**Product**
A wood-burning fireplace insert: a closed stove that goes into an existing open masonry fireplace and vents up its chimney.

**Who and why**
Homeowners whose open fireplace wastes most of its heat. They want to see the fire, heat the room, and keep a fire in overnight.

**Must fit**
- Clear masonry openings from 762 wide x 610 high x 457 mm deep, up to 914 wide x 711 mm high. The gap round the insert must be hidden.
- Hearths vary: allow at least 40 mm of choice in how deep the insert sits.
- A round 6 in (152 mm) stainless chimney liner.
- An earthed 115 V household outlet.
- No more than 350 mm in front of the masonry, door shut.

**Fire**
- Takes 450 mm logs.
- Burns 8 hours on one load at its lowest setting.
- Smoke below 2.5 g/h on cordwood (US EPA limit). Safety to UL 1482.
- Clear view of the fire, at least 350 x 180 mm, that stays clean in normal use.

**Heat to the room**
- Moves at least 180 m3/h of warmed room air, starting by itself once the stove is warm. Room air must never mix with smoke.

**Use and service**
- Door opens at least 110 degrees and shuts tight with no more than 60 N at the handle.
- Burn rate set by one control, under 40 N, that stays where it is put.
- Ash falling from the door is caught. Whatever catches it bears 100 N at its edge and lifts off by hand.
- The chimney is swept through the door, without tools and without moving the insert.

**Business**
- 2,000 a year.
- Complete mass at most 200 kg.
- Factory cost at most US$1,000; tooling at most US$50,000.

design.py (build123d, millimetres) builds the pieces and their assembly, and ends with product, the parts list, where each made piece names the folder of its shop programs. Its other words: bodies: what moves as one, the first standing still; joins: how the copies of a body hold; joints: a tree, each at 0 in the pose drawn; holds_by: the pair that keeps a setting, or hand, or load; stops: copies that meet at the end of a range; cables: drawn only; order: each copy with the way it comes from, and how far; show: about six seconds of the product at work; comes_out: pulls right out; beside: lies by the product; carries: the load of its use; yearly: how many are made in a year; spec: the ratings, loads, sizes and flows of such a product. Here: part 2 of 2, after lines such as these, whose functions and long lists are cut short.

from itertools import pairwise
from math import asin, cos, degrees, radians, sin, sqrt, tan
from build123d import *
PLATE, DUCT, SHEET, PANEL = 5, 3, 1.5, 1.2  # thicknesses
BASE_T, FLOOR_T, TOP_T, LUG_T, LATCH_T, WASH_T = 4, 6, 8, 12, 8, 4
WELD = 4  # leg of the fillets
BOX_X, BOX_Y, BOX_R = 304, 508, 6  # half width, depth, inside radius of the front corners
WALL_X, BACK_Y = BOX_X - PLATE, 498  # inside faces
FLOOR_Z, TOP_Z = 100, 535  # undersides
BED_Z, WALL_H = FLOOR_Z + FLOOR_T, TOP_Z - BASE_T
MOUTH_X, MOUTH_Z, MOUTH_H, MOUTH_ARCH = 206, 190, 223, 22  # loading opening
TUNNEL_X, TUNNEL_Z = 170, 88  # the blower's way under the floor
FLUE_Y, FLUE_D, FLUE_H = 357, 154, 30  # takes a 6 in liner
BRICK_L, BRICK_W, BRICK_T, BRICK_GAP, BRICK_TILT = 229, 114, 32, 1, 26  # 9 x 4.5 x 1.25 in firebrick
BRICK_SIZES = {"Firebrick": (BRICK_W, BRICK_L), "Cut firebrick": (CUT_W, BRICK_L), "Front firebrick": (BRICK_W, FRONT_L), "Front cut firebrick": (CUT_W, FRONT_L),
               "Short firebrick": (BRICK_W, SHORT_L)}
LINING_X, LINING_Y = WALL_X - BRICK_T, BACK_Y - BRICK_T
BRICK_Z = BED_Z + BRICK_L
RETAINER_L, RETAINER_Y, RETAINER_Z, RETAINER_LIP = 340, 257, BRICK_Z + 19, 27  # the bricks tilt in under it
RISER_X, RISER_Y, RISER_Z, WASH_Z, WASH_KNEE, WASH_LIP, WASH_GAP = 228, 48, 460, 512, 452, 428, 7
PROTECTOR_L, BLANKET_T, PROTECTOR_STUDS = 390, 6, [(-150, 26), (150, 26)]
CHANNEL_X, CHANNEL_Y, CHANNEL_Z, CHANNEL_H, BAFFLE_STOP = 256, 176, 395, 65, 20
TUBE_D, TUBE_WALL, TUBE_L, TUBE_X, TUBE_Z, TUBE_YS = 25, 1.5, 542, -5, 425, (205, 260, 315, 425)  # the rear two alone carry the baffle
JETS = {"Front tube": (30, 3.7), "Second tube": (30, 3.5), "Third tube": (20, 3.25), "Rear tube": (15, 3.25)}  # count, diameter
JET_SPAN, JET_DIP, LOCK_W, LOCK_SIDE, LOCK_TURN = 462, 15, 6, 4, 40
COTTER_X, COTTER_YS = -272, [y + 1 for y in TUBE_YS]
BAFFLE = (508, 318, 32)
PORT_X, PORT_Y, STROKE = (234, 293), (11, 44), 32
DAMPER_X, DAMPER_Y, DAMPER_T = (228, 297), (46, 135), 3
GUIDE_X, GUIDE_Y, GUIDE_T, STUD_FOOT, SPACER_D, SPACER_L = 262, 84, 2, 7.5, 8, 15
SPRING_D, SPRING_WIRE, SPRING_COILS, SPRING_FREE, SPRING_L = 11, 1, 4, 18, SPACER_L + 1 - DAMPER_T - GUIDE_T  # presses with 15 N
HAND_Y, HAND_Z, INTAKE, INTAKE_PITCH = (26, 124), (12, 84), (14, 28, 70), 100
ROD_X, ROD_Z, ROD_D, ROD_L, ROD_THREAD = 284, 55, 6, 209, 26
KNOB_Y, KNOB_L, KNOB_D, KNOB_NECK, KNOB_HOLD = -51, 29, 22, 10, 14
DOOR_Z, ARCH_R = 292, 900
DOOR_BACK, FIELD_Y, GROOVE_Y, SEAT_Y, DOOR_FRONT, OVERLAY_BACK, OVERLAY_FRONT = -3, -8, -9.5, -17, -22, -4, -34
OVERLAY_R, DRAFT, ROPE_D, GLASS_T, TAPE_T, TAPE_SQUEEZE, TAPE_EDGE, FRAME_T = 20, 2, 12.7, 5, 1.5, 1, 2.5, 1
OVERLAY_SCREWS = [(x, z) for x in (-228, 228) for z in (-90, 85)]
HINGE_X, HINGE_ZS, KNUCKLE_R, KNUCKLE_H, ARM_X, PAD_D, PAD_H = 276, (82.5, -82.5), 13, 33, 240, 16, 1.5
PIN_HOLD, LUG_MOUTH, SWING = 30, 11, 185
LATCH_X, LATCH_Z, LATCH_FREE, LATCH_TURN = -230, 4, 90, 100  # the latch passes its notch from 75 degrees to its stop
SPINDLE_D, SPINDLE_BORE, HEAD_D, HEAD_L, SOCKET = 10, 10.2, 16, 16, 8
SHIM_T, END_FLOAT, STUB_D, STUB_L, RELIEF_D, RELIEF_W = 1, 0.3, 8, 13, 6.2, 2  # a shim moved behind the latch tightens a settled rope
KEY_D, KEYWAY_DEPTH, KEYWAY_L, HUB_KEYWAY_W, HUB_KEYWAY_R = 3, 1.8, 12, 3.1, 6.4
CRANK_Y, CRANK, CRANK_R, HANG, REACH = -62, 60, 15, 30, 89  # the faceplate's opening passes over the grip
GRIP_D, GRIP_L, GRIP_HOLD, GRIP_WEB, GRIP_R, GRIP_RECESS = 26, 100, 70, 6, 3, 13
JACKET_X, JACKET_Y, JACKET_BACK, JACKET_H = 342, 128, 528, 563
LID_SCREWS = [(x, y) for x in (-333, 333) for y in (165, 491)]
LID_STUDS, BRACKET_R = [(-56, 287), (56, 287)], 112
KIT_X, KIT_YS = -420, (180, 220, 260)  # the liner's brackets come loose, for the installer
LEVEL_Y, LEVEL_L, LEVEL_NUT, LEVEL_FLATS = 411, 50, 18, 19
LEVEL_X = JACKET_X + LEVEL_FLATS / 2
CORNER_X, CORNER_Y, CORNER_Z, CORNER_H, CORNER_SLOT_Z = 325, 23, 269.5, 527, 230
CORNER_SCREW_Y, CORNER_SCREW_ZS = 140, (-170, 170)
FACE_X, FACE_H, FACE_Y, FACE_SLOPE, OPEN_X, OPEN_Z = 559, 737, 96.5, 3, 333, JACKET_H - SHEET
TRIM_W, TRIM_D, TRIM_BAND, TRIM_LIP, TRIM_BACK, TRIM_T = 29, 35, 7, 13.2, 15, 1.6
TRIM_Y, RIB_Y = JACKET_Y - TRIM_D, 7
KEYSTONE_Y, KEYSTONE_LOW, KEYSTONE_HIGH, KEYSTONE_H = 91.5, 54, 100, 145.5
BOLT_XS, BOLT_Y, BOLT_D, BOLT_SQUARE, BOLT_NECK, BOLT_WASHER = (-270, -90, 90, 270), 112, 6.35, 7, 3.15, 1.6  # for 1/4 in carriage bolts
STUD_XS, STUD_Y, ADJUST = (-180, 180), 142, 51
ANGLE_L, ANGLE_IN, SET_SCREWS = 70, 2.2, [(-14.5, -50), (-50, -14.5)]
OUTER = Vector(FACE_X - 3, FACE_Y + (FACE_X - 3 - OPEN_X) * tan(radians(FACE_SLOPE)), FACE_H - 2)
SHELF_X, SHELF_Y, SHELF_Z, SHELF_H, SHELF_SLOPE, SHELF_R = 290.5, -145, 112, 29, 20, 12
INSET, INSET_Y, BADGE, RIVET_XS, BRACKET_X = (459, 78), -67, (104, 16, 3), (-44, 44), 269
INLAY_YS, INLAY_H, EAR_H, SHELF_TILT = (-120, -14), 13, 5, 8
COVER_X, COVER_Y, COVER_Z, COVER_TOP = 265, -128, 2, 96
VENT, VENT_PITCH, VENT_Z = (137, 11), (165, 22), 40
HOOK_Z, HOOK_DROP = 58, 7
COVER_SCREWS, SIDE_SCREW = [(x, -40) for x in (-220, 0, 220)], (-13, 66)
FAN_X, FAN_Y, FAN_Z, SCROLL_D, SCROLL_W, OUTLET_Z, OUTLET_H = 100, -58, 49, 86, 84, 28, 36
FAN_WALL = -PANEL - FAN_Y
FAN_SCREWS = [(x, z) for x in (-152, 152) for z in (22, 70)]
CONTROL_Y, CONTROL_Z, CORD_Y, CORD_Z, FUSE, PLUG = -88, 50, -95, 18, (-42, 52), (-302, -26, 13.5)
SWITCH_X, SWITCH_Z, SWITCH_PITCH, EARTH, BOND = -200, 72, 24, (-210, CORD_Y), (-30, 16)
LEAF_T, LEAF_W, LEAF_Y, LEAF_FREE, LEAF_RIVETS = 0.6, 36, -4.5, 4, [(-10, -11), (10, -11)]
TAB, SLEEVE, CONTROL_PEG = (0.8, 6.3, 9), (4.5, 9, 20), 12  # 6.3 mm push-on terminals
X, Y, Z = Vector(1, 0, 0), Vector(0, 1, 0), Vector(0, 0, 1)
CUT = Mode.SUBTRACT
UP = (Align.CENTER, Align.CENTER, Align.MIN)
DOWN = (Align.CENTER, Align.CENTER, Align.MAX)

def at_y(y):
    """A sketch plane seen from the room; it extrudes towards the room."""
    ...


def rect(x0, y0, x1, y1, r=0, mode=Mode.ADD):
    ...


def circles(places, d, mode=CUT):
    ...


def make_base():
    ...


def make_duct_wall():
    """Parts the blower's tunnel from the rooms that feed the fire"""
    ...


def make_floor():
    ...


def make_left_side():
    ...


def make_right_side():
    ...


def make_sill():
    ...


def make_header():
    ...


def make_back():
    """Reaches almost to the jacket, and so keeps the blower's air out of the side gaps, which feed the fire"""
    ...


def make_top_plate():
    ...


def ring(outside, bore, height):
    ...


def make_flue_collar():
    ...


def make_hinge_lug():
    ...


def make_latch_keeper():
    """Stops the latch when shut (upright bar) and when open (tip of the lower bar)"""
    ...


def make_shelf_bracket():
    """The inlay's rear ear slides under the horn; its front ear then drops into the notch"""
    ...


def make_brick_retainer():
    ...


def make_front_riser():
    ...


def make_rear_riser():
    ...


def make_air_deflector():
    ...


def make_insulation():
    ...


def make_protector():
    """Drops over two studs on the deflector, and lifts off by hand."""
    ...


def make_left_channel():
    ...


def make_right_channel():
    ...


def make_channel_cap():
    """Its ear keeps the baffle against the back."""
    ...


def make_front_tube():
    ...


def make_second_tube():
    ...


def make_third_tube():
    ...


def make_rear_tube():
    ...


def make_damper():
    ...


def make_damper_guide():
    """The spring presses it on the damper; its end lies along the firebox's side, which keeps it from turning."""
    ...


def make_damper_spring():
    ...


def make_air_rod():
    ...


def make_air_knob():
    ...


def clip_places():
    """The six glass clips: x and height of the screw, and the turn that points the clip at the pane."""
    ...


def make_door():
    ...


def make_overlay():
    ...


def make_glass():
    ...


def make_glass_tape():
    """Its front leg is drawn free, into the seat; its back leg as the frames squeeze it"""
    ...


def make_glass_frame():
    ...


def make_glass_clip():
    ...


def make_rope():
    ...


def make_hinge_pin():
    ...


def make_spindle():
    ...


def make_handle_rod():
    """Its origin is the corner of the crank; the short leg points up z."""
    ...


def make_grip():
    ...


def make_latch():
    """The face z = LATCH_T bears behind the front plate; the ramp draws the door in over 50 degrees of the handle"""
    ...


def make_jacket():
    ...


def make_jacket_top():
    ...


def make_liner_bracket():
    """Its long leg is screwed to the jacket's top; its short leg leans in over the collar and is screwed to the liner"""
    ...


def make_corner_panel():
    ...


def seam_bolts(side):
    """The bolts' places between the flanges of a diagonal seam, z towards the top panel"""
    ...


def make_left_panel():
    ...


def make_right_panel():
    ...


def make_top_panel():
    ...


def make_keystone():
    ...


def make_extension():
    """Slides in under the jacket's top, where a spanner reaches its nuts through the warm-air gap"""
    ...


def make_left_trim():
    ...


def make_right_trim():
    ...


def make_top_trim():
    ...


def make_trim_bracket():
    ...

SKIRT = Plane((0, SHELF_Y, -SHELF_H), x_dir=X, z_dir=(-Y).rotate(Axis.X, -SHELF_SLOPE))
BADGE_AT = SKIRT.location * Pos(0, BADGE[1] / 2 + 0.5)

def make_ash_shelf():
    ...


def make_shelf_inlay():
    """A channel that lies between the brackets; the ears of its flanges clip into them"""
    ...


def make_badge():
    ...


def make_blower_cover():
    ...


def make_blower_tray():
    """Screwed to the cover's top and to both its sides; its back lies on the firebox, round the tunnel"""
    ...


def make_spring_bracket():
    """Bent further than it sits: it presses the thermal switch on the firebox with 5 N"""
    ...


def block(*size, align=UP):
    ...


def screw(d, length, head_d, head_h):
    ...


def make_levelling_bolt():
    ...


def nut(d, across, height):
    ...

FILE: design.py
def stud(d, length, foot):
    with BuildPart() as part:
        Cylinder(d / 2, length, align=UP)
        Cylinder(foot / 2, 1, align=UP)
    return part.part


def make_set_screw():
    with BuildPart() as part:
        Cylinder(1.5, 5, align=DOWN)
    return part.part

def make_carriage_bolt():
    with BuildPart() as bolt:
        add(screw(BOLT_D, 12.7, 15, 3.5))
        Box(6.5, 6.5, BOLT_NECK, align=DOWN)
    return bolt.part


def make_neck_washer():
    """Takes what the carriage bolt's neck stands out of the two sheets, so that the nut clamps them."""
    with BuildPart() as washer:
        with BuildSketch():
            Circle(8)
            Rectangle(BOLT_SQUARE, BOLT_SQUARE, mode=CUT)
        extrude(amount=-BOLT_WASHER)
    return washer.part


def make_cotter():
    with BuildPart() as cotter:
        Cylinder(1.85, 40, align=DOWN)
        with Locations((0, 0, 3.5)):
            Cylinder(3.7, 3.4, rotation=(90, 0, 0))
            Cylinder(1.85, 3.4, rotation=(90, 0, 0), mode=CUT)
    return cotter.part


def make_receptacle():
    """Its nylon sleeve covers the whole tab and the crimp; its springs are drawn free, 0.1 into the tab."""
    with BuildPart() as receptacle:
        Box(*SLEEVE, align=UP)
        Box(TAB[0] - 0.1, *TAB[1:], align=UP, mode=CUT)
    return receptacle.part


def tab_pair(place, pitch):
    return [place * Pos(s * pitch / 2, 0) for s in (-1, 1)]


# The feet of the tabs on the motor, the thermal switch, the speed control and the fuse holder; the motor's point up, away from the vents
MOTOR_TABS = [Rot(45, 0, 0) * Pos(x, 0, 32) * Rot(0, 0, 90) for x in (-10, 10)]
SWITCH_TABS, CONTROL_TABS, FUSE_TABS = tab_pair(Pos(0, 0, 11), 12), tab_pair(Pos(0, 0, -20) * Rot(180, 0, 0), 24), tab_pair(Pos(0, 0, -24) * Rot(180, 0, 0), 6)


def blind_rivet(grip):
    with BuildPart() as rivet:
        add(screw(3.2, grip, 6.5, 1.1))
        with Locations((0, 0, -grip)):
            Cylinder(2.3, 3, align=DOWN)
    return rivet.part


def make_trim_clip():
    """Grips the trim's back lip; its leaf presses the panel against the front lip."""
    reach = JACKET_Y - TRIM_T - OUTER.Y - PANEL + 0.7
    with BuildPart() as clip:
        with BuildSketch():
            rect(-8, -0.4, 1, TRIM_T + 0.4)
            rect(-8, 0.1, 0.5, TRIM_T - 0.1, mode=CUT)
            Polygon((-8, -0.4), (-1, -reach), (-0.5, -reach), (-7.5, -0.4), align=None)
        extrude(amount=8, both=True)
    return clip.part


def make_blower():
    """Two scrolls and a motor on one flange; the origin is on the shaft."""
    wall, low = FAN_WALL, OUTLET_Z - FAN_Z
    with BuildPart() as blower:
        with BuildSketch(at_y(wall)):
            RectangleRounded(324, 76, 4)
        extrude(amount=DUCT)
        for d, mode in ((9, Mode.ADD), (4, CUT)):  # M4 bosses
            with BuildSketch(at_y(wall)):
                circles([(x, z - FAN_Z) for x, z in FAN_SCREWS], d, Mode.ADD)
            extrude(amount=2 * DUCT, mode=mode)
        for skin, mode in ((0, Mode.ADD), (1, CUT)):
            with BuildSketch(Plane.YZ.offset(-FAN_X), Plane.YZ.offset(FAN_X)):
                Circle(SCROLL_D / 2 - skin)
                rect(0, low - OUTLET_H / 2 + skin, wall, low + OUTLET_H / 2 - skin)
            extrude(amount=SCROLL_W / 2 - skin, both=True, mode=mode)
        Cylinder(29, 300, rotation=(0, 90, 0), mode=CUT)  # the intakes
        Cylinder(32, 70, rotation=(0, 90, 0))
        Box(50, wall - 1, 30, align=(Align.CENTER, Align.MIN, Align.CENTER))
        with Locations(*MOTOR_TABS):
            Box(*TAB[:2], 2 * TAB[2])
        Cylinder(4.05, 70, rotation=(0, 90, 0), mode=CUT)
    return blower.part


def make_blower_rotor():
    with BuildPart() as rotor:
        Cylinder(4, 2 * FAN_X, rotation=(0, 90, 0))
        wheels = Plane.YZ.offset(-FAN_X), Plane.YZ.offset(FAN_X)
        with BuildSketch(*wheels):
            Circle(35)
        extrude(amount=1, both=True)
        with BuildSketch(*wheels):
            with PolarLocations(31, 16):
                Rectangle(7, 0.8, rotation=30)
        extrude(amount=SCROLL_W / 2 - 4, both=True)
    return rotor.part


def make_thermal_switch():
    """Its cap, z = 0, lies on the firebox."""
    with BuildPart() as switch:
        Cylinder(8, 11, align=UP)
        with BuildSketch(Plane.XY.offset(LEAF_T - LEAF_Y)):
            SlotOverall(32, 18)
            circles([(s * SWITCH_PITCH / 2, 0) for s in (-1, 1)], 3.4)
        extrude(amount=0.6)
        with Locations(*SWITCH_TABS):
            Box(*TAB, align=UP)
    return switch.part


def make_speed_control():
    with BuildPart() as control:
        Box(44, 32, 20, align=DOWN)
        Cylinder(5, 6, align=UP)  # M10 x 0.75
        Cylinder(3.05, 12, mode=CUT)
        with Locations((CONTROL_PEG, 0)):
            Cylinder(1.5, PANEL, align=UP)
        with Locations(*CONTROL_TABS):
            Box(*TAB, align=UP)
    return control.part


def make_control_shaft():
    with BuildPart() as shaft:
        with Locations((0, 0, -5.9)):
            Cylinder(3, 21.4, align=UP)
        with Locations((0, 4.5, 7)):
            Box(6, 6, 10, align=UP, mode=CUT)
    return shaft.part


def make_control_knob():
    with BuildPart() as knob:
        with BuildSketch():
            Circle(12.5)
            with PolarLocations(12.75, 24):
                Circle(1.4, mode=CUT)
        extrude(amount=17)
        Cylinder(10.5, 5.5, align=UP, mode=CUT)
        with BuildSketch():
            Circle(3)
            rect(-3, 1.5, 3, 3, mode=CUT)
        extrude(amount=14, mode=CUT)
    return knob.part


def make_fuse_holder():
    with BuildPart() as holder:
        Cylinder(6, 10, align=DOWN)  # M12 x 1, with a flat
        split(bisect_by=Plane.YZ.offset(5.2), keep=Keep.BOTTOM)
        Cylinder(7.5, 9, align=UP)
        Cylinder(5, 24, align=DOWN)
        with Locations(*FUSE_TABS):
            Box(*TAB, align=UP)
    return holder.part


def make_cord_bush():
    with BuildPart() as bush:
        Cylinder(6.9, PANEL + 0.1, align=DOWN)
        with Locations((0, 0, -PANEL - 0.1)):
            Cone(5.5, 7.5, 9.5, align=DOWN)
        Box(20, 12.4, 30, mode=Mode.INTERSECT)
        Cylinder(8.5, 7, align=UP)
        Hole(4)
    return bush.part


def make_earth_terminal():
    with BuildPart() as terminal:
        with BuildSketch():
            Circle(4)
            rect(-10, -2, 0, 2)
            Circle(2.15, mode=CUT)
        extrude(amount=0.8)
        with Locations((-13, 0, 2.2)):
            Cylinder(2.2, 10, rotation=(0, 90, 0))
    return terminal.part


def make_plug():
    """NEMA 5-15P"""
    with BuildPart() as plug:
        with BuildSketch():
            RectangleRounded(26, 27, 8)
        extrude(amount=20)
        with Locations((0, 0, 20)):
            Cone(8, 5, 26, align=UP)
        with Locations((-6.35, 5.2), (6.35, 5.2)):
            Box(1.5, 6.35, 17.5, align=DOWN)
        with Locations((0, -6.7)):
            Cylinder(2.4, 20.6, align=DOWN)
    return plug.part


def facing(point, way):
    """A place whose z axis points that way."""
    return Plane(point, z_dir=way).location


def row(names, start):
    """Bricks side by side, each with its middle."""
    widths = [BRICK_SIZES[name][0] for name in names]
    return [(name, start + sum(widths[:k]) + k * BRICK_GAP + widths[k] / 2) for k, name in enumerate(names)]


def wall_brick(name, top, out):
    """It stands clear of the floor's weld; its foot swings into the firebox, which frees it from the retainer."""
    along, across, pivot = Z.cross(out), -out * 230, Vector(top.X, top.Y, RETAINER_Z - RETAINER_LIP)
    moves = [-Z * 22, across, Vector(0, RETAINER_Y, BRICK_Z) - top - across, LIFT, -Y * BACK_Y]
    way = {"turn": {"at": list(pivot), "axis": list(along), "angle": BRICK_TILT}, "path": [list(move) for move in moves]}
    return name, Plane(top - out * BRICK_T / 2 - Z * BRICK_L / 2, x_dir=along, z_dir=out).location, way


def floor_brick(name, x, back):
    moves = [LIFT, -X * x, -Y * BACK_Y]
    return name, Pos(x, back - BRICK_SIZES[name][1] / 2, BED_Z + BRICK_T / 2), {"path": [list(move) for move in moves if move.length]}


# Bricks, in the order they are laid: (name, place, way in)
ROW, LIFT = ["Firebrick", "Firebrick", "Cut firebrick", "Firebrick", "Firebrick"], Z * (MOUTH_Z + 2 - BED_Z)
FRONT_ROW, REAR_Y = ["Front firebrick", "Front firebrick", "Front cut firebrick", "Front firebrick", "Short firebrick"], LINING_Y - WELD - 2 * BRICK_GAP
ROW_X = -sum(BRICK_SIZES[name][0] for name in ROW) / 2 - 2 * BRICK_GAP
BRICKS = [
    *[wall_brick(name, Vector(x, BACK_Y - WELD, BRICK_Z), Y) for name, x in row(ROW, ROW_X)],
    *[wall_brick(name, Vector(s * (WALL_X - WELD), y, BRICK_Z), s * X) for s in (-1, 1) for name, y in row(ROW[1:], RISER_Y + 5)],
    *[floor_brick(name, x, REAR_Y) for name, x in row(ROW, ROW_X)],
    *[floor_brick(name, x, REAR_Y - BRICK_L - 2 * BRICK_GAP) for name, x in row(FRONT_ROW, ROW_X)],
]

# The electric parts in the blower's housing, and their tabs in the order of the circuit
FAN_AT, SWITCH_AT = Pos(0, FAN_Y, FAN_Z), Pos(SWITCH_X, 0, SWITCH_Z) * Rot(90, 0, 0)
CONTROL_AT, FUSE_AT = (Plane(point, x_dir=Y, z_dir=-X).location for point in ((PANEL - COVER_X, CONTROL_Y, CONTROL_Z), (-COVER_X, *FUSE)))
TABS = [place * tab for place, tabs in ((FUSE_AT, FUSE_TABS), (SWITCH_AT, SWITCH_TABS), (CONTROL_AT, CONTROL_TABS[::-1]), (FAN_AT, MOTOR_TABS)) for tab in tabs]

if __name__ == "__main__":
    door = Pos(0, 0, DOOR_Z)
    pivot = Pos(LATCH_X, 0, DOOR_Z + LATCH_Z)
    crank = Plane((LATCH_X, CRANK_Y, DOOR_Z + LATCH_Z), x_dir=(-sin(radians(HANG)), 0, -cos(radians(HANG))), z_dir=Y).location
    grip = crank * Rot(0, 180 - CRANK, 0) * Pos(0, 0, REACH)
    tube = [Pos(TUBE_X, y, TUBE_Z) * Rot(90 + JET_DIP, 0, 0) for y in TUBE_YS]
    clips = [door * Pos(x, FIELD_Y, z) * Rot(0, -turn, 0) for x, z, turn in clip_places()]
    corners = [Pos(FACE_X, TRIM_Y + RIB_Y, FACE_H), Pos(-FACE_X, TRIM_Y + RIB_Y, FACE_H) * Rot(0, -90, 0)]
    bolts = [p * Pos(0, 0, PANEL) for s in (-1, 1) for p in seam_bolts(s)] + [facing((x, BOLT_Y, OPEN_Z - PANEL), -Z) for x in BOLT_XS]
    clamps = [facing((x, STUD_Y, OPEN_Z), -Z) for x in STUD_XS]
    guide, seat = Pos(GUIDE_X, GUIDE_Y, FLOOR_Z) * Rot(180, 0, 0), SPACER_L + 1
    lip_y = JACKET_Y - TRIM_T

    trim_clips = [Pos(s * (FACE_X - TRIM_BACK), lip_y, z) * Rot(0, 90 + 90 * s, 0) for s in (-1, 1) for z in (120, 560)]
    trim_clips += [Pos(x, lip_y, FACE_H - TRIM_BACK) * Rot(0, 90, 0) for x in (-420, -140, 140, 420)]
    shelf = Pos(0, 0, SHELF_Z)
    earths = [Pos(*EARTH, COVER_Z + PANEL), Plane((PANEL - COVER_X, *BOND), x_dir=Y, z_dir=X).location]
    rings = [place * Pos(0, 0, 1) for place in earths] + [earths[0] * Pos(0, 0, 1.8) * Rot(0, 0, -90)]
    locks = [place * Pos(0, 0, 0.8) for place in (rings[2], rings[1])]
    fan_screws = [facing((x, 0, z), Y) for x, z in FAN_SCREWS]
    brick = {name: block(*size, BRICK_T, align=Align.CENTER) for name, size in BRICK_SIZES.items()}
    tapping, m4_screw, m6_nut, m6_washer = screw(4.2, 9.5, 8, 3.4), screw(4, 8, 8, 3.1), nut(6, 10, 5.2), ring(12, 6.4, 1.6)

    assembly = Compound(children=[
        Pos() * make_base(),  # Base-1
        *[Pos(s * (TUNNEL_X + 10), PLATE, BASE_T) * make_duct_wall() for s in (-1, 1)],  # Duct wall
        Pos(0, 0, FLOOR_Z) * make_floor(),  # Floor-1
        Pos(0, 0, BASE_T) * make_left_side(),  # Left side-1
        Pos(0, 0, BASE_T) * make_right_side(),  # Right side-1
        Pos(0, 0, BASE_T) * make_sill(),  # Sill-1
        Pos(0, 0, MOUTH_Z + MOUTH_H) * make_header(),  # Header-1
        Pos(0, BACK_Y, BASE_T) * make_back(),  # Back-1
        Pos(0, 0, TOP_Z) * make_top_plate(),  # Top plate-1
        Pos(0, FLUE_Y, TOP_Z + TOP_T) * make_flue_collar(),  # Flue collar-1
        *[Pos(HINGE_X, SEAT_Y, DOOR_Z + z - KNUCKLE_H / 2 - PAD_H) * make_hinge_lug() for z in HINGE_ZS],  # Hinge lug
        pivot * Pos(0, PLATE) * make_latch_keeper(),  # Latch keeper-1
        *[Pos(s * BRACKET_X, 0, SHELF_Z - SHEET) * make_shelf_bracket() for s in (-1, 1)],  # Shelf bracket
        *[Pos(s * WALL_X, RETAINER_Y, RETAINER_Z) * Rot(0, 0, -90 * s) * make_brick_retainer() for s in (-1, 1)],  # Brick retainer
        Pos(0, BACK_Y, RETAINER_Z) * make_brick_retainer(),  # Brick retainer-3
        Pos(RISER_X, 0, BED_Z) * make_front_riser(),  # Front riser-1
        *[Pos(s * WALL_X, BACK_Y, BED_Z) * Rot(0, 0, 45 - 45 * s) * make_rear_riser() for s in (-1, 1)],  # Rear riser
        Pos(0, 0, WASH_Z) * make_air_deflector(),  # Air deflector-1
        Pos(0, 0, WASH_Z) * make_insulation(),  # Insulation-1
        Pos(0, 0, WASH_Z) * make_protector(),  # Protector-1
        *[Pos(x, y, WASH_Z) * stud(5, 12, 6.5) for x, y in PROTECTOR_STUDS],  # Protector stud
        Pos(-CHANNEL_X, 0, CHANNEL_Z) * make_left_channel(),  # Left channel-1
        Pos(CHANNEL_X, 0, CHANNEL_Z) * make_right_channel(),  # Right channel-1
        *[Pos(s * CHANNEL_X, CHANNEL_Y - DUCT / 2, CHANNEL_Z) * Rot(0, 0, 90 - 90 * s) * make_channel_cap() for s in (-1, 1)],  # Channel cap
        tube[0] * make_front_tube(),  # Front tube-1
        tube[1] * make_second_tube(),  # Second tube-1
        tube[2] * make_third_tube(),  # Third tube-1
        tube[3] * make_rear_tube(),  # Rear tube-1
        *[Pos(COTTER_X, y, CHANNEL_Z + CHANNEL_H) * make_cotter() for y in COTTER_YS],  # Tube cotter
        Pos(0, BACK_Y - BAFFLE[1] / 2, TUBE_Z + TUBE_D / 2) * block(*BAFFLE),  # Baffle-1
        *[place * brick[name] for name, place, _ in BRICKS if name == "Firebrick"],  # Firebrick
        *[place * brick[name] for name, place, _ in BRICKS if name == "Cut firebrick"],  # Cut firebrick
        *[place * brick[name] for name, place, _ in BRICKS if name == "Front firebrick"],  # Front firebrick
        *[place * brick[name] for name, place, _ in BRICKS if name == "Front cut firebrick"],  # Front cut firebrick
        *[place * brick[name] for name, place, _ in BRICKS if name == "Short firebrick"],  # Short firebrick
        Pos(0, 0, FLOOR_Z) * make_damper(),  # Damper-1
        guide * Pos(0, 0, DAMPER_T) * make_damper_guide(),  # Damper guide-1
        guide * stud(6, 25, STUD_FOOT),  # Guide stud-1
        guide * Pos(0, 0, 1) * ring(SPACER_D, 6.2, SPACER_L),  # Guide spacer-1
        guide * Pos(0, 0, seat - SPRING_L) * make_damper_spring(),  # Damper spring-1
        guide * Pos(0, 0, seat) * m6_washer,  # Guide washer-1
        guide * Pos(0, 0, seat + 1.6) * m6_nut,  # Guide nut-1
        facing((ROD_X, KNOB_Y - KNOB_HOLD, ROD_Z), Y) * make_air_rod(),  # Air rod-1
        facing((ROD_X, KNOB_Y, ROD_Z), Y) * make_air_knob(),  # Air knob-1
        facing((ROD_X, DAMPER_Y[1] - DAMPER_T, ROD_Z), -Y) * m6_nut,  # Rod nut-1
        facing((ROD_X, DAMPER_Y[1], ROD_Z), Y) * m6_nut,  # Rod nut-2
        door * make_door(),  # Door-1
        door * make_overlay(),  # Overlay-1
        *[door * facing((x, FIELD_Y, z), Y) * screw(4, 20, 8, 3.1) for x, z in OVERLAY_SCREWS],  # Overlay screw
        door * make_glass(),  # Glass-1
        door * make_glass_tape(),  # Glass tape-1
        *[door * Pos(0, FIELD_Y - FRAME_T / 2) * Rot(0, 0, a) * make_glass_frame() for a in (0, 180)],  # Glass frame
        *[place * make_glass_clip() for place in clips],  # Glass clip
        *[place * facing((0, SHEET, 0), Y) * m4_screw for place in clips],  # Clip screw
        door * make_rope(),  # Rope gasket-1
        *[door * Pos(HINGE_X, SEAT_Y, z + KNUCKLE_H / 2) * make_hinge_pin() for z in HINGE_ZS],  # Hinge pin
        pivot * Plane((0, DOOR_FRONT, 0), x_dir=Z, z_dir=Y).location * make_spindle(),  # Spindle-1
        crank * make_handle_rod(),  # Handle rod-1
        grip * make_grip(),  # Grip-1
        grip * Pos(0, 0, GRIP_HOLD + GRIP_WEB) * m6_washer,  # Grip washer-1
        grip * Pos(0, 0, GRIP_HOLD + GRIP_WEB + 1.6) * screw(6, 16, 12, 4.6),  # Grip screw-1
        *[pivot * facing((0, PLATE - k * SHIM_T, 0), Y) * ring(16, 10.1, SHIM_T) for k in (2, 1)],  # Latch shim
        pivot * Pos(0, PLATE + LATCH_T / 2, SPINDLE_D / 2 - KEYWAY_DEPTH) * block(KEY_D, LATCH_T, KEY_D),  # Latch key-1
        pivot * at_y(PLATE + LATCH_T).location * make_latch(),  # Latch-1
        pivot * facing((0, PLATE + LATCH_T, 0), Y) * ring(16, 8.4, 1.6),  # Latch washer-1
        pivot * facing((0, PLATE + LATCH_T + 1.6, 0), Y) * nut(STUB_D, 13, 8),  # Latch nut-1
        Pos() * make_jacket(),  # Jacket-1
        Pos(0, 0, JACKET_H) * make_jacket_top(),  # Jacket top-1
        *[Pos(x, y, JACKET_H) * tapping for x, y in LID_SCREWS],  # Jacket screw
        *[Pos(x, y, TOP_Z + TOP_T) * stud(6, 30, STUD_FOOT) for x, y in LID_STUDS],  # Top stud
        *[Pos(x, y, z) * m6_nut for z in (JACKET_H - SHEET - 5.2, JACKET_H) for x, y in LID_STUDS],  # Top nut
        *[Pos(KIT_X, y) * make_liner_bracket() for y in KIT_YS],  # Liner bracket
        *[facing((KIT_X - x, y, 3.4), -Z) * tapping for x in (20, 32) for y in KIT_YS],  # Liner screw
        *[Pos(s * LEVEL_X, LEVEL_Y, 1) * Rot(0, 0, 30) * nut(12, LEVEL_FLATS, LEVEL_NUT) for s in (-1, 1)],  # Levelling nut
        *[Pos(s * LEVEL_X, LEVEL_Y, LEVEL_L) * make_levelling_bolt() for s in (-1, 1)],  # Levelling bolt
        *[Pos(0, 0, CORNER_Z) * Rot(0, a, 0) * make_corner_panel() for a in (180, 0)],  # Corner panel
        *[facing((s * JACKET_X, CORNER_SCREW_Y, CORNER_Z + z), s * X) * tapping for s in (-1, 1) for z in CORNER_SCREW_ZS],  # Corner screw
        Pos() * make_left_panel(),  # Left panel-1
        Pos() * make_right_panel(),  # Right panel-1
        Pos() * make_top_panel(),  # Top panel-1
        Pos(0, KEYSTONE_Y, OPEN_Z) * make_keystone(),  # Keystone-1
        Pos(0, 0, OPEN_Z) * make_extension(),  # Extension-1
        *[place * make_carriage_bolt() for place in bolts],  # Faceplate bolt
        *[place * Pos(0, 0, -2 * PANEL) * make_neck_washer() for place in bolts],  # Faceplate washer
        *[place * Pos(0, 0, -2 * PANEL - BOLT_WASHER) * Rot(180, 0, 0) * nut(BOLT_D, 11.1, 5.6) for place in bolts],  # Faceplate nut
        *[place * stud(6, 16, STUD_FOOT) for place in clamps],  # Extension stud
        *[place * Pos(0, 0, PANEL) * ring(18, 6.4, 1.6) for place in clamps],  # Extension washer
        *[place * Pos(0, 0, PANEL + 1.6) * m6_nut for place in clamps],  # Extension nut
        Pos(-FACE_X, TRIM_Y) * make_left_trim(),  # Left trim-1
        Pos(FACE_X, TRIM_Y) * make_right_trim(),  # Right trim-1
        Pos(-FACE_X, TRIM_Y, FACE_H) * Rot(0, 90, 0) * make_top_trim(),  # Top trim-1
        *[place * make_trim_bracket() for place in corners],  # Trim bracket
        *[place * facing((x, 1, z), Y) * make_set_screw() for place in corners for x, z in SET_SCREWS],  # Set screw
        *[place * make_trim_clip() for place in trim_clips],  # Trim clip
        shelf * make_ash_shelf(),  # Ash shelf-1
        shelf * Pos(0, 0, -SHEET) * make_shelf_inlay(),  # Shelf inlay-1
        shelf * BADGE_AT * make_badge(),  # Badge-1
        *[shelf * BADGE_AT * Pos(x, 0, BADGE[2]) * blind_rivet(BADGE[2] + SHEET) for x in RIVET_XS],  # Badge rivet
        Pos() * make_blower_cover(),  # Blower cover-1
        Pos() * make_blower_tray(),  # Blower tray-1
        *[place * tapping for place in [Pos(x, y, COVER_TOP) for x, y in COVER_SCREWS] + [facing((s * COVER_X, *SIDE_SCREW), s * X) for s in (-1, 1)]],  # Cover screw
        FAN_AT * make_blower(),  # Blower-1
        FAN_AT * make_blower_rotor(),  # Blower rotor-1
        *[place * ring(7.6, 4.1, 0.9) for place in fan_screws + locks],  # Lock washer
        *[place * Pos(0, 0, 0.9) * m4_screw for place in fan_screws],  # Blower screw
        Pos(SWITCH_X, 0) * make_spring_bracket(),  # Spring bracket-1
        *[facing((SWITCH_X + x, y, COVER_Z), -Z) * blind_rivet(PANEL + LEAF_T) for x, y in LEAF_RIVETS],  # Bracket rivet
        SWITCH_AT * make_thermal_switch(),  # Thermal switch-1
        *[facing((SWITCH_X + s * SWITCH_PITCH / 2, LEAF_Y, SWITCH_Z), Y) * blind_rivet(LEAF_T + 0.6) for s in (-1, 1)],  # Switch rivet
        CONTROL_AT * make_speed_control(),  # Speed control-1
        CONTROL_AT * make_control_shaft(),  # Control shaft-1
        CONTROL_AT * Pos(0, 0, PANEL) * nut(10, 12, 2),  # Control nut-1
        CONTROL_AT * Pos(0, 0, 2) * make_control_knob(),  # Control knob-1
        FUSE_AT * make_fuse_holder(),  # Fuse holder-1
        FUSE_AT * Pos(0, 0, -PANEL - 2.5) * nut(12, 15, 2.5),  # Fuse nut-1
        *[place * make_receptacle() for place in TABS],  # Receptacle
        Plane((-COVER_X, CORD_Y, CORD_Z), x_dir=Y, z_dir=-X).location * make_cord_bush(),  # Cord bush-1
        *[place * stud(4, 10, 5.5) for place in earths],  # Earth stud
        *[place * make_earth_terminal() for place in rings],  # Earth terminal
        *[place * Pos(0, 0, 0.9) * nut(4, 7, 3.2) for place in locks],  # Earth nut
        Pos(PLUG) * Rot(90, 0, 0) * make_plug(),  # Plug-1
    ])


def copies(name, count=1):
    return [f"{name}-{k + 1}" for k in range(count)]


def made(names, material, finish="matt black paint", **more):
    return {name: {"folder": name.lower().replace(" ", "_"), "material": material, "finish": finish, **more} for name in names.split(", ")}


def bought(what, material, finish, grams, **more):
    return {"bought": what, "material": material, "finish": finish, "grams": grams, **more}


def thread(d, pitch, start, end, male=True):
    return {"male": male, "d": d, "pitch": pitch, "from": start, "to": end}


def named(names):
    return [n if n[-1].isdigit() or n[0] == "@" else n + "-1" for n in (names.split(", ") if isinstance(names, str) else names)]


def put(names, way=None, travel=60, **more):
    return {"put": named(names), **({"from": list(way), "travel": travel} if way else {}), **more}


def joined(how, names, others):
    return [[a, b, how] for a in named(names) for b in named(others)]


def hinge(name, on, moves, at, axis, **more):
    return {"name": name, "type": "hinge", "on": on, "moves": moves, "at": list(at), "axis": list(axis), **more}


def wire(finish, *points, d=2.4):
    return {"d": d, "finish": finish, "through": [["frame", list(p), list(way)] for p, way in points]}


brick_names = [f"{name}-{sum(b[0] == name for b in BRICKS[:k + 1])}" for k, (name, _, _) in enumerate(BRICKS)]
door_copies = named("Door, Overlay, Glass, Glass tape, Rope gasket") + copies("Overlay screw", 4) + copies("Glass frame", 2) + copies("Glass clip", 6) + copies("Clip screw", 6) + copies("Hinge pin", 2)
handle_copies = named("Spindle, Handle rod, Grip, Grip washer, Grip screw") + copies("Latch shim", 2)
handle_way = Vector(-sin(radians(HANG)), -1 / tan(radians(CRANK)), -cos(radians(HANG))).normalized()
seam_ways = [p.z_axis.direction for s in (-1, 1) for p in seam_bolts(s)]
cord_end, tab_ways = (14 - COVER_X, CORD_Y, CORD_Z), [tab.z_axis.direction for tab in TABS]
into, out_of = ([(tab.position + way * TAB[2], s * way) for tab, way in zip(TABS, tab_ways)] for s in (-1, 1))
receptacles, liner_kit = copies("Receptacle", 8), copies("Liner bracket", 3) + copies("Liner screw", 6)
tray_earth, cover_earth = (EARTH[0] - 18, EARTH[1], COVER_Z + PANEL + 3.2), (PANEL - COVER_X + 3.2, BOND[0] - 18, BOND[1])
blower_name = "double-cage blower 115 V 60 W, 204 m3/h, thermally protected"

control_name = "fan speed control 115 V 3 A, triac, with off position"

product = {
    "name": "Wood-burning fireplace insert",
    "yearly": 2000,
    "pieces": {
        **made("Base, Duct wall, Floor, Left side, Right side, Sill, Header, Back, Top plate, Flue collar, Hinge lug, Latch keeper, Shelf bracket, Brick retainer, "
               "Front riser, Rear riser, Air deflector, Left channel, Right channel, Channel cap", "mild steel S235"),
        **made("Spindle, Handle rod", "structural steel S355"),
        **made("Latch", "structural steel S355", "blackened steel"),
        **made("Badge", "mild steel S235", "nickel"),
        **made("Jacket, Jacket top, Corner panel, Left panel, Right panel, Top panel, Keystone, Extension, Ash shelf, Shelf inlay, Blower cover, Blower tray, "
               "Glass frame, Glass clip", "steel DC01"),
        **made("Spring bracket", "stainless spring steel 301", "stainless steel", flexible=True),
        **made("Damper, Damper guide, Trim bracket", "mild steel S235", "zinc steel"),

        **made("Hinge pin", "free-cutting steel 11SMnPb30", "blackened steel"),
        **made("Protector, Damper spring, Liner bracket, " + ", ".join(JETS), "stainless steel 304", "stainless steel"),
        **made("Door, Overlay", "cast iron"),
        **made("Air knob", "cast iron", threads=[thread(6, 1, [0, 0, 0], [0, 0, -KNOB_HOLD - 2], False)]),
        **made("Air rod", "free-cutting steel 11SMnPb30", "zinc steel", threads=[thread(6, 1, [0, 0, 0], [0, 0, KNOB_HOLD]), thread(6, 1, [0, 0, ROD_L - ROD_THREAD], [0, 0, ROD_L])]),
        **made("Left trim, Right trim, Top trim", "aluminium 6063-T6", "aluminium"),
        **made("Grip", "maple", "black paint"),
        **{name: bought(f"firebrick {length} x {width} x {BRICK_T}", "fireclay ceramic", "#d9c49a paint", round(1700 * length * width / (BRICK_L * BRICK_W)))
           for name, (width, length) in BRICK_SIZES.items()},
        "Baffle": bought("ceramic fibre board 20 x 12.5 x 1.25 in, 1260 C", "ceramic fibre board", "#e8e4da paint", 1900),
        "Insulation": bought("ceramic fibre blanket 6 mm, 1260 C", "ceramic fibre felt", "#e8e4da paint", 12),
        "Glass": bought("glass-ceramic pane 434 x 249 x 5", "glass", "clear", 1300),
        "Glass tape": bought("self-adhesive glass-fibre window gasket", "glass-fibre felt", "black", 30),
        "Rope gasket": bought("glass-fibre stove rope 1/2 in", "glass-fibre felt rope", "dark grey", 110),
        **{name: {"bought": "TAPPING 4.2x9.5"} for name in ("Jacket screw", "Corner screw", "Cover screw", "Liner screw")},
        **{name: {"bought": "ISO7045 M4x8"} for name in ("Clip screw", "Blower screw")},
        "Tube cotter": bought("split pin ISO1234 4 x 40, A2", "stainless steel 304", "stainless steel", 4),
        **{name: {"bought": "ISO4032 M6"} for name in ("Rod nut", "Guide nut", "Top nut", "Extension nut")},
        **{name: {"bought": "ISO7089 M6"} for name in ("Grip washer", "Guide washer")},
        "Guide spacer": bought("round steel spacer M6 x 15, bore 6.2, outside 8", "steel", "zinc steel", 2.4),
        "Extension washer": bought("large washer ISO7093 M6, 18 x 1.6", "steel", "zinc steel", 2.8),
        "Lock washer": bought("spring lock washer M4, DIN 127 B, 4.1 x 7.6 x 0.9", "spring steel", "zinc steel", 0.2),  # drawn pressed flat
        "Overlay screw": {"bought": "ISO7045 M4x20"},
        "Grip screw": {"bought": "ISO7045 M6x16"},
        "Latch shim": bought("shim ring DIN 988 10 x 16 x 1, A2", "stainless steel 304", "stainless steel", 1),
        "Latch washer": {"bought": "ISO7089 M8", "material": "stainless steel 304", "finish": "stainless steel"},
        "Latch key": bought("square-ended parallel key DIN6885 B 3 x 3 x 8", "steel C45", "bright steel", 0.6),
        "Set screw": {"bought": "ISO4026 M3x5"},
        "Earth nut": {"bought": "ISO4032 M4"},
        "Latch nut": bought("all-metal lock nut M8, ISO 7042, A2", "stainless steel 304", "stainless steel", 5.5, threads=[thread(STUB_D, 1.25, [0, 0, 0], [0, 0, 8], False)]),
        "Levelling nut": bought("high hexagon nut M12, DIN 6330, 19 across flats, unplated", "mild steel S235", "matt black paint", 24, threads=[thread(12, 1.75, [0, 0, 0], [0, 0, LEVEL_NUT], False)]),
        "Levelling bolt": bought("square-head set screw M12 x 50, DIN 479", "steel", "zinc steel", 50, threads=[thread(12, 1.75, [0, 0, 0], [0, 0, -LEVEL_L])]),
        **{name: bought(f"weld stud M6 x {length}, ISO 13918 PT", "mild steel S235", "steel", length / 5, threads=[thread(6, 1, [0, 0, 2], [0, 0, length])])
           for name, length in (("Top stud", 30), ("Guide stud", 25), ("Extension stud", 16))},  # the extension's end so near the top plate that their nuts can't drop off
        "Protector stud": bought("plain weld stud 5 x 12, ISO 13918 UT", "mild steel S235", "steel", 2),
        "Earth stud": bought("weld stud M4 x 10, ISO 13918 PT", "mild steel S235", "steel", 1, threads=[thread(4, 0.7, [0, 0, 1], [0, 0, 10])]),
        "Faceplate bolt": bought("short-neck carriage bolt 1/4-20 x 1/2 in, ASME B18.5", "steel", "zinc steel", 6, threads=[thread(BOLT_D, 1.27, [0, 0, -BOLT_NECK], [0, 0, -12.7])]),
        "Faceplate washer": bought("square-hole washer for 1/4 in carriage bolts, 16 x 1.6", "steel", "zinc steel", 2),
        "Faceplate nut": bought("hexagon nut 1/4-20, ASME B18.2.2", "steel", "zinc steel", 3.3, threads=[thread(BOLT_D, 1.27, [0, 0, 0], [0, 0, 5.6], False)]),
        "Badge rivet": bought("steel blind rivet 3.2 x 8, dome", "mild steel", "blackened steel", 0.8, set=True),
        **{name: bought("steel blind rivet 3.2 x 6, dome", "mild steel", "zinc steel", 0.6, set=True) for name in ("Switch rivet", "Bracket rivet")},
        "Trim clip": bought("spring edge clip with leaf, for 1.6 mm", "spring steel", "blackened steel", 1.4, flexible=True),
        "Blower": bought(blower_name, "steel", "zinc steel", 2000, threads=[thread(4, 0.7, *[[x, FAN_WALL - t, z - FAN_Z] for t in (0, 2 * DUCT)], False) for x, z in FAN_SCREWS]),
        "Blower rotor": bought(blower_name, "steel", "zinc steel", 350),
        "Thermal switch": bought("snap-disc fan switch F110-20 with raised flange, closes at 43 C, 120 V 10 A", "phenolic", "black plastic", 6),
        "Speed control": bought(control_name, "phenolic", "black plastic", 45, threads=[thread(10, 0.75, [0, 0, 0], [0, 0, 6])]),
        "Control shaft": bought(control_name, "aluminium", "aluminium", 2),
        "Control nut": bought("thin panel nut M10x0.75, hexagon 12, 2 thick", "brass", "nickel", 1, threads=[thread(10, 0.75, [0, 0, 0], [0, 0, 2], False)]),
        "Fuse holder": bought("panel fuse holder with 5 x 20 fuse T1.6 A 250 V", "phenolic", "black plastic", 7, threads=[thread(12, 1, [0, 0, 0], [0, 0, -10])]),
        "Fuse nut": bought("hex lock nut M12x1, 15 across flats, 2.5 high", "brass", "nickel", 1.8, threads=[thread(12, 1, [0, 0, 0], [0, 0, 2.5], False)]),
        "Control knob": bought("fluted nylon push-on knob, 25 mm, D bore", "pa6", "black plastic", 5),
        "Cord bush": bought("snap-in strain relief for SJT 18/3 cord, 14 x 12.6 hole", "pa6", "black plastic", 2),
        "Receptacle": bought("fully insulated crimp receptacle terminal 6.3 x 0.8, tinned brass in nylon, 0.5-1.5 mm2", "pa6", "red plastic", 1),
        "Earth terminal": bought("crimp ring terminal M4, 0.5-1.5 mm2", "copper", "tin", 1),
        "Plug": bought("earthed mains plug NEMA 5-15P, 1.8 m cord SJT 18/3, 10 A", "pvc", "black plastic", 170),
    },
    "bodies": {
        "frame": ["Base-1"],
        "door": door_copies,
        "handle": handle_copies + named("Latch key, Latch, Latch washer, Latch nut"),
        "damper": named("Damper, Air rod, Air knob, Rod nut-1, Rod nut-2"),
        "faceplate": named("Left panel, Right panel, Top panel, Keystone, Extension, Left trim, Right trim, Top trim") + copies("Faceplate bolt", 8) + copies("Faceplate nut", 8)
        + copies("Faceplate washer", 8) + copies("Trim bracket", 2) + copies("Set screw", 4) + copies("Trim clip", 8),
        "rotor": ["Blower rotor-1"],
        "knob": named("Control shaft, Control knob"),
        "left bolt": ["Levelling bolt-1"],
        "right bolt": ["Levelling bolt-2"],
    },
    "joins": [
        # MIG welds; gas-tight round the fire, and dressed flush where the rope crosses them
        *joined("weld", "Base, Floor", "Duct wall-1, Duct wall-2, Left side, Right side, Sill, Back"),
        *joined("weld", "Left side, Right side", "Sill, Header, Back"),
        *joined("weld", "Top plate", "Left side, Right side, Header, Back, Flue collar"),
        *joined("weld", "Left side", "Latch keeper, Shelf bracket-1, Brick retainer-1, Rear riser-1, Air deflector, Left channel, Channel cap-1"),
        *joined("weld", "Right side", "Hinge lug-1, Hinge lug-2, Shelf bracket-2, Brick retainer-2, Rear riser-2, Front riser, Air deflector, Right channel, Channel cap-2"),
        *joined("weld", "Floor", "Front riser, Rear riser-1, Rear riser-2"),
        *joined("weld", "Back", "Brick retainer-3, Rear riser-1, Rear riser-2, Left channel, Right channel"),
        *joined("weld", "Air deflector", "Header, Front riser"),
        *joined("weld", "Left channel", "Channel cap-1, Rear riser-1"),
        *joined("weld", "Right channel", "Channel cap-2, Rear riser-2"),
        *joined("weld", "Base, Levelling nut-1, Levelling nut-2", "Jacket"),
        ["Spindle-1", "Handle rod-1", "weld"],
        ["Keystone-1", "Top panel-1", "weld"],  # TIG tacks
        ["Ash shelf-1", "Shelf inlay-1", "weld"],  # spot welds
        # stud welds
        *joined("weld", "Top plate", copies("Top stud", 2)),
        ["Floor-1", "Guide stud-1", "weld"],
        *joined("weld", "Air deflector", copies("Protector stud", 2)),
        *joined("weld", "Jacket top", copies("Extension stud", 2)),
        ["Blower tray-1", "Earth stud-1", "weld"],
        ["Blower cover-1", "Earth stud-2", "weld"],
        *joined("rests", "Baffle", list(JETS)),
        *joined("rests", brick_names, "Floor"),
        *joined("rests", "Ash shelf", copies("Shelf bracket", 2)),
        ["Insulation-1", "Air deflector-1", "rests"],
        ["Protector-1", "Insulation-1", "rests"],
        *joined("rests", copies("Tube cotter", 4), "Left channel"),
        *joined("press", "Door", copies("Hinge pin", 2)),
        ["Rope gasket-1", "Door-1", "glue"],  # high-temperature silicone
        ["Glass tape-1", "Glass-1", "glue"],
        *[[clip, trim_name + " trim-1", "clamp"] for clip, trim_name in zip(copies("Trim clip", 8), ["Left"] * 2 + ["Right"] * 2 + ["Top"] * 4)],
        ["Control knob-1", "Control shaft-1", "press"],  # pushed on by hand; the flat drives it
        ["Cord bush-1", "Blower cover-1", "snap"],
        *[[name, named("Fuse holder, Thermal switch, Speed control, Blower")[k // 2], "press"] for k, name in enumerate(receptacles)],  # pushed on by hand
        # The blower's housing has no join: it hangs on its two wedge hooks and lifts off
    ],
    "joints": [
        hinge("door", "frame", "door", (HINGE_X, SEAT_Y, DOOR_Z), Z, range=[0, SWING], after={"latch": LATCH_FREE}, lifts_off=True),
        # The stops are on the firebox, so this range holds with the door shut; with it open the handle turns all round
        hinge("latch", "door", "handle", (LATCH_X, 0, DOOR_Z + LATCH_Z), Y, range=[0, LATCH_TURN], holds_by=["Latch-1", "Left side-1"]),
        {"name": "air", "type": "slide", "on": "frame", "moves": "damper", "at": [ROD_X, 0, ROD_Z], "axis": [0, -1, 0], "range": [0, STROKE], "holds_by": ["Damper guide-1", "Damper-1"]},
        {"name": "faceplate", "type": "slide", "on": "frame", "moves": "faceplate", "at": [0, STUD_Y, OPEN_Z], "axis": [0, -1, 0], "range": [0, ADJUST + 32],
         "comes_out": True, "holds_by": ["Extension washer-1", "Extension-1"]},  # clamps anywhere up to ADJUST
        hinge("blower", "frame", "rotor", (0, FAN_Y, FAN_Z), X),
        hinge("speed", "frame", "knob", (-COVER_X, CONTROL_Y, CONTROL_Z), X, range=[0, 300]),
        *[{"name": f"{name} level", "type": "screw", "on": "frame", "moves": f"{name} bolt", "at": [s * LEVEL_X, LEVEL_Y, 0], "axis": [0, 0, -1], "pitch": 1.75,
           "range": [-11 * 360, (LEVEL_L - LEVEL_NUT - 1) / 1.75 * 360], "comes_out": True} for name, s in (("left", -1), ("right", 1))],
    ],
    "stops": [
        {"joint": "latch", "at": 0, "between": ["Latch-1", "Latch keeper-1"]},
        {"joint": "latch", "at": LATCH_TURN, "between": ["Latch-1", "Latch keeper-1"]},
        {"joint": "door", "at": SWING, "between": ["Overlay-1", "Right side-1"]},
        *[{"joint": "air", "at": at, "between": ["Damper-1", "Guide spacer-1"]} for at in (0, STROKE)],
        {"joint": "faceplate", "at": 0, "between": ["Extension-1", "Extension stud-1"]},
    ],
    "cables": [  # leads for 125 C
        # The cord is 1.8 m long and drawn short
        wire("black rubber", ((PLUG[0], PLUG[1] - 46, PLUG[2]), -Y), ((-COVER_X - 12, CORD_Y, CORD_Z), X), (cord_end, X), d=7.8),
        # live: cord, fuse, thermal switch, speed control, motor
        wire("black plastic", (cord_end, X), ((-205, -70, 30), Y), ((-215, FUSE[0] - 3, FUSE[1]), -X), into[0]),
        wire("black plastic", out_of[1], ((-218, FUSE[0] + 3, FUSE[1]), X), ((SWITCH_X - 6, -36, SWITCH_Z), Y), into[2]),
        wire("black plastic", out_of[3], ((SWITCH_X + 6, -50, SWITCH_Z - 4), -Y), ((-218, CONTROL_Y + 12, CONTROL_Z), -X), into[4]),
        wire("black plastic", out_of[5], ((-218, CONTROL_Y - 12, CONTROL_Z), X), ((-170, -106, 84), X), ((-30, -106, 88), X), into[6]),
        # neutral and earth
        wire("white plastic", (cord_end, X), ((-200, -85, 50), Z), ((-160, -111, 84), X), ((-10, -111, 88), X), into[7]),
        wire("green plastic", (cord_end, X), (tray_earth, X)),
        wire("green plastic", ((EARTH[0], EARTH[1] + 18, tray_earth[2] + 0.8), Y), (cover_earth, Y)),
    ],
    "order": [
        put("Base"),
        put("Duct wall-1, Duct wall-2", Z),
        {"group": "floor", "steps": [put("Floor"), put("Guide stud", -Z)]},
        put("@floor", Z),
        put("Left side, Right side", Z, 120),
        put("Sill, Header", -Y),
        put("Back", Y),
        put("Front riser, Rear riser-1, Rear riser-2", Z, 450),
        put("Latch keeper", Z, 300),
        put(copies("Brick retainer", 3), Z, 250),
        put("Air deflector", Z, 130),
        put(copies("Protector stud", 2), Z),
        # Tubes and baffle really go in after welding and painting, through the door, tilted and turned on the way
        {"group": "burner", "steps": [
            put("Left channel"),
            *[put(name, X, turn={"at": [0, y, TUBE_Z], "axis": [1, 0, 0], "angle": LOCK_TURN}) for name, y in zip(JETS, TUBE_YS)],
            put(copies("Tube cotter", 4), Z, 45),
            put("Right channel", X),
            put("Channel cap-1, Channel cap-2", -Y)]},
        put("@burner", Z, 160),
        put("Baffle", Z, 120),
        put("Top plate", Z),
        put("Flue collar", Z),
        put(copies("Top stud", 2), Z),
        put(copies("Hinge lug", 2) + copies("Shelf bracket", 2), -Y),
        put("Jacket", Y, 420),
        put("Levelling nut-1", -X),
        put("Levelling nut-2", X),
        # The weldment is painted now. The damper goes in through the hand hole in the side.
        put("Damper", path=[[0, 0, -26], [0, -14, 0], [150, 0, 0]]),
        *[put(name, path=[[0, 0, -26], [150, 0, 0]]) for name in ("Guide spacer", "Damper guide", "Damper spring", "Guide washer", "Guide nut")],
        put("Rod nut-1", path=[[0, -50, 0], [100, 0, 0]]),
        put("Air rod", -Y, 220),
        put("Rod nut-2", path=[[0, 14, 0], [0, 0, -30], [0, -70, 0], [100, 0, 0]]),
        put("Air knob", -Y),
        put(copies("Levelling bolt", 2), Z),
        *[put(name, path=[[0, -32, 0], [s * 80, 0, 0]]) for name, s in zip(copies("Corner panel", 2), (-1, 1))],
        put("Corner screw-1, Corner screw-2", -X),
        put("Corner screw-3, Corner screw-4", X),
        put("Top nut-1, Top nut-2", Z),
        {"group": "lid", "steps": [put("Jacket top"), *[put(copies("Extension " + name, 2), -Z, 20) for name in ("stud", "washer", "nut")]]},
        put("@lid", Z),
        put(copies("Jacket screw", 4) + ["Top nut-3", "Top nut-4"], Z),
        *[put(name, path=[[0, 0, 13], [0, 55, 0], [0, 0, -213], [0, -200, 0]]) for name in ("Insulation", "Protector")],
        *[put(name, **way) for name, (*_, way) in zip(brick_names, BRICKS)],
        {"group": "door", "steps": [
            put("Door"),
            put(copies("Hinge pin", 2), Z, 70),
            {"group": "pane", "steps": [put("Glass"), put("Glass tape", in_place="wound")]},
            put("@pane", Y),
            *[put(name, Y) for name in copies("Glass frame", 2)],
            put(copies("Glass clip", 6), Y),
            put(copies("Clip screw", 6), Y),
            put("Overlay", -Y),
            put(copies("Overlay screw", 4), Y),
            put("Rope gasket", Y),
            {"group": "handle", "steps": [put("Spindle"), put("Handle rod", -Y), *[put(name, handle_way, 100) for name in ("Grip", "Grip washer", "Grip screw")]]},
            put("@handle", -Y, 80),
            *[put(name, Y) for name in copies("Latch shim", 2)]]},
        put("@door", path=[[0, 0, 22], [0, -200, 0]], turn={"at": [HINGE_X, SEAT_Y, DOOR_Z], "axis": [0, 0, 1], "angle": 30}),
        *[put(name, path=[[0, 30, 0], [-LATCH_X, 0, 0], [0, -120, 0], [-2 * BOX_X, 0, 0]], aside={c: [0, -250, 0] for c in door_copies + handle_copies})
          for name in ("Latch key", "Latch", "Latch washer", "Latch nut")],  # the door is not set aside but stands open on its hinges
        {"group": "faceplate", "steps": [
            put("Top panel"),
            put("Keystone", -Y),
            put("Left panel", -Y),
            put("Right panel", -Y),
            put("Extension", -Z, 20),
            *[put(f"Faceplate {name}-{k + 1}", way * s, 25) for k, way in enumerate(seam_ways) for name, s in (("bolt", 1), ("washer", -1), ("nut", -1))],
            put(copies("Faceplate bolt", 8)[4:], -Z),
            *[put(copies("Faceplate " + name, 8)[4:], Z, 20) for name in ("washer", "nut")],
            {"group": "trim", "steps": [
                put("Top trim"),
                put("Trim bracket-1", X, 80),
                put("Trim bracket-2", -X, 80),
                put("Left trim, Right trim", -Z, 80),
                put(copies("Set screw", 4), Y, 15)]},
            put("@trim", Z, FACE_H + 10),
            put("Trim clip-1, Trim clip-2", X, 20),
            put("Trim clip-3, Trim clip-4", -X, 20),
            put(copies("Trim clip", 8)[4:], -Z, 20)]},
        put("@faceplate", -Y, 420),  # the extension nuts are slack until it is home
        {"group": "blower", "steps": [
            put("Blower tray"),
            *[put(name, Z, 20) for name in ("Earth stud", "Earth terminal-1", "Earth terminal-3", "Lock washer-5", "Earth nut")],
            {"group": "switch", "steps": [put("Spring bracket"), put("Thermal switch", -Y), put(copies("Switch rivet", 2), Y), put(receptacles[2:4], -Y, 15)]},
            put("@switch", -Y, 50),
            put(copies("Bracket rivet", 2), -Z),
            put("Blower, Blower rotor", -Y, 130),
            put(copies("Lock washer", 4), Y),
            put(copies("Blower screw", 4), Y),
            put(receptacles[6:], tab_ways[6], 12),
            {"group": "cover", "steps": [
                put("Blower cover"),
                *[put(name, X, 20) for name in ("Earth stud-2", "Earth terminal-2", "Lock washer-6", "Earth nut-2")],
                put("Speed control, Control shaft", X),
                *[put(name, -X) for name in ("Control nut", "Control knob", "Cord bush", "Fuse holder")],
                put("Fuse nut", X),
                put(receptacles[:2] + receptacles[4:6], X, 15)]},
            put("@cover", -Y, 150),
            put(copies("Cover screw", 3), Z),
            put("Cover screw-4", -X),
            put("Cover screw-5", X)]},
        put("@blower", path=[[0, 0, HOOK_DROP], [0, -150, 0]]),
        put("Plug", -X),  # really comes with its cord, which the bush grips in the cover
        {"group": "shelf", "steps": [put("Ash shelf"), put("Shelf inlay", -Z), put("Badge", SKIRT.z_dir), put(copies("Badge rivet", 2), SKIRT.z_dir)]},
        put("@shelf", path=[[0, -12, 0], [0, 0, 16], [0, -150, 0]], turn={"at": [0, INLAY_YS[1], SHELF_Z - SHEET - INLAY_H + EAR_H / 2], "axis": [1, 0, 0], "angle": -SHELF_TILT}),
        put(liner_kit, Z),
    ],
    "beside": liner_kit,
    "show": [
        {"move": {"latch": LATCH_FREE}, "seconds": 0.8},
        {"move": {"door": 110}, "seconds": 1.5},
        {"move": {"door": 0}, "seconds": 1.3},
        {"move": {"latch": 0}, "seconds": 0.8},
        {"move": {"air": STROKE, "speed": 200}, "seconds": 0.8},
        {"move": {"blower": 1440}, "seconds": 1, "steady": True},
    ],
    "carries": [{"on": ["Ash shelf-1"], "newtons": 100}],
    "spec": {
        "size": [2 * FACE_X, None, FACE_H],
        "grams": 175000,
        "volts": 115,
        "watts": 60,
        "hot": {"Baffle-1": 700},
        "loads": [{"joint": "latch", "newtons": 60}, {"joint": "air", "newtons": 40}],
        "flows": [  # combustion air, from the corner panel; room air, through the blower, under, behind and over the firebox
            {"of": "air", "bar": 0, "in": [CORNER_X - 10, JACKET_Y - 14, CORNER_Z - 2 * INTAKE_PITCH], "out": [0, FLUE_Y, TOP_Z + 20], "open": {"air": 0}, "bore": 4},
            {"of": "air", "bar": 0, "in": [0, COVER_Y + 20, VENT_Z], "out": [0, JACKET_Y + 30, TOP_Z + TOP_T + 9], "bore": 9},
        ],
    },
}
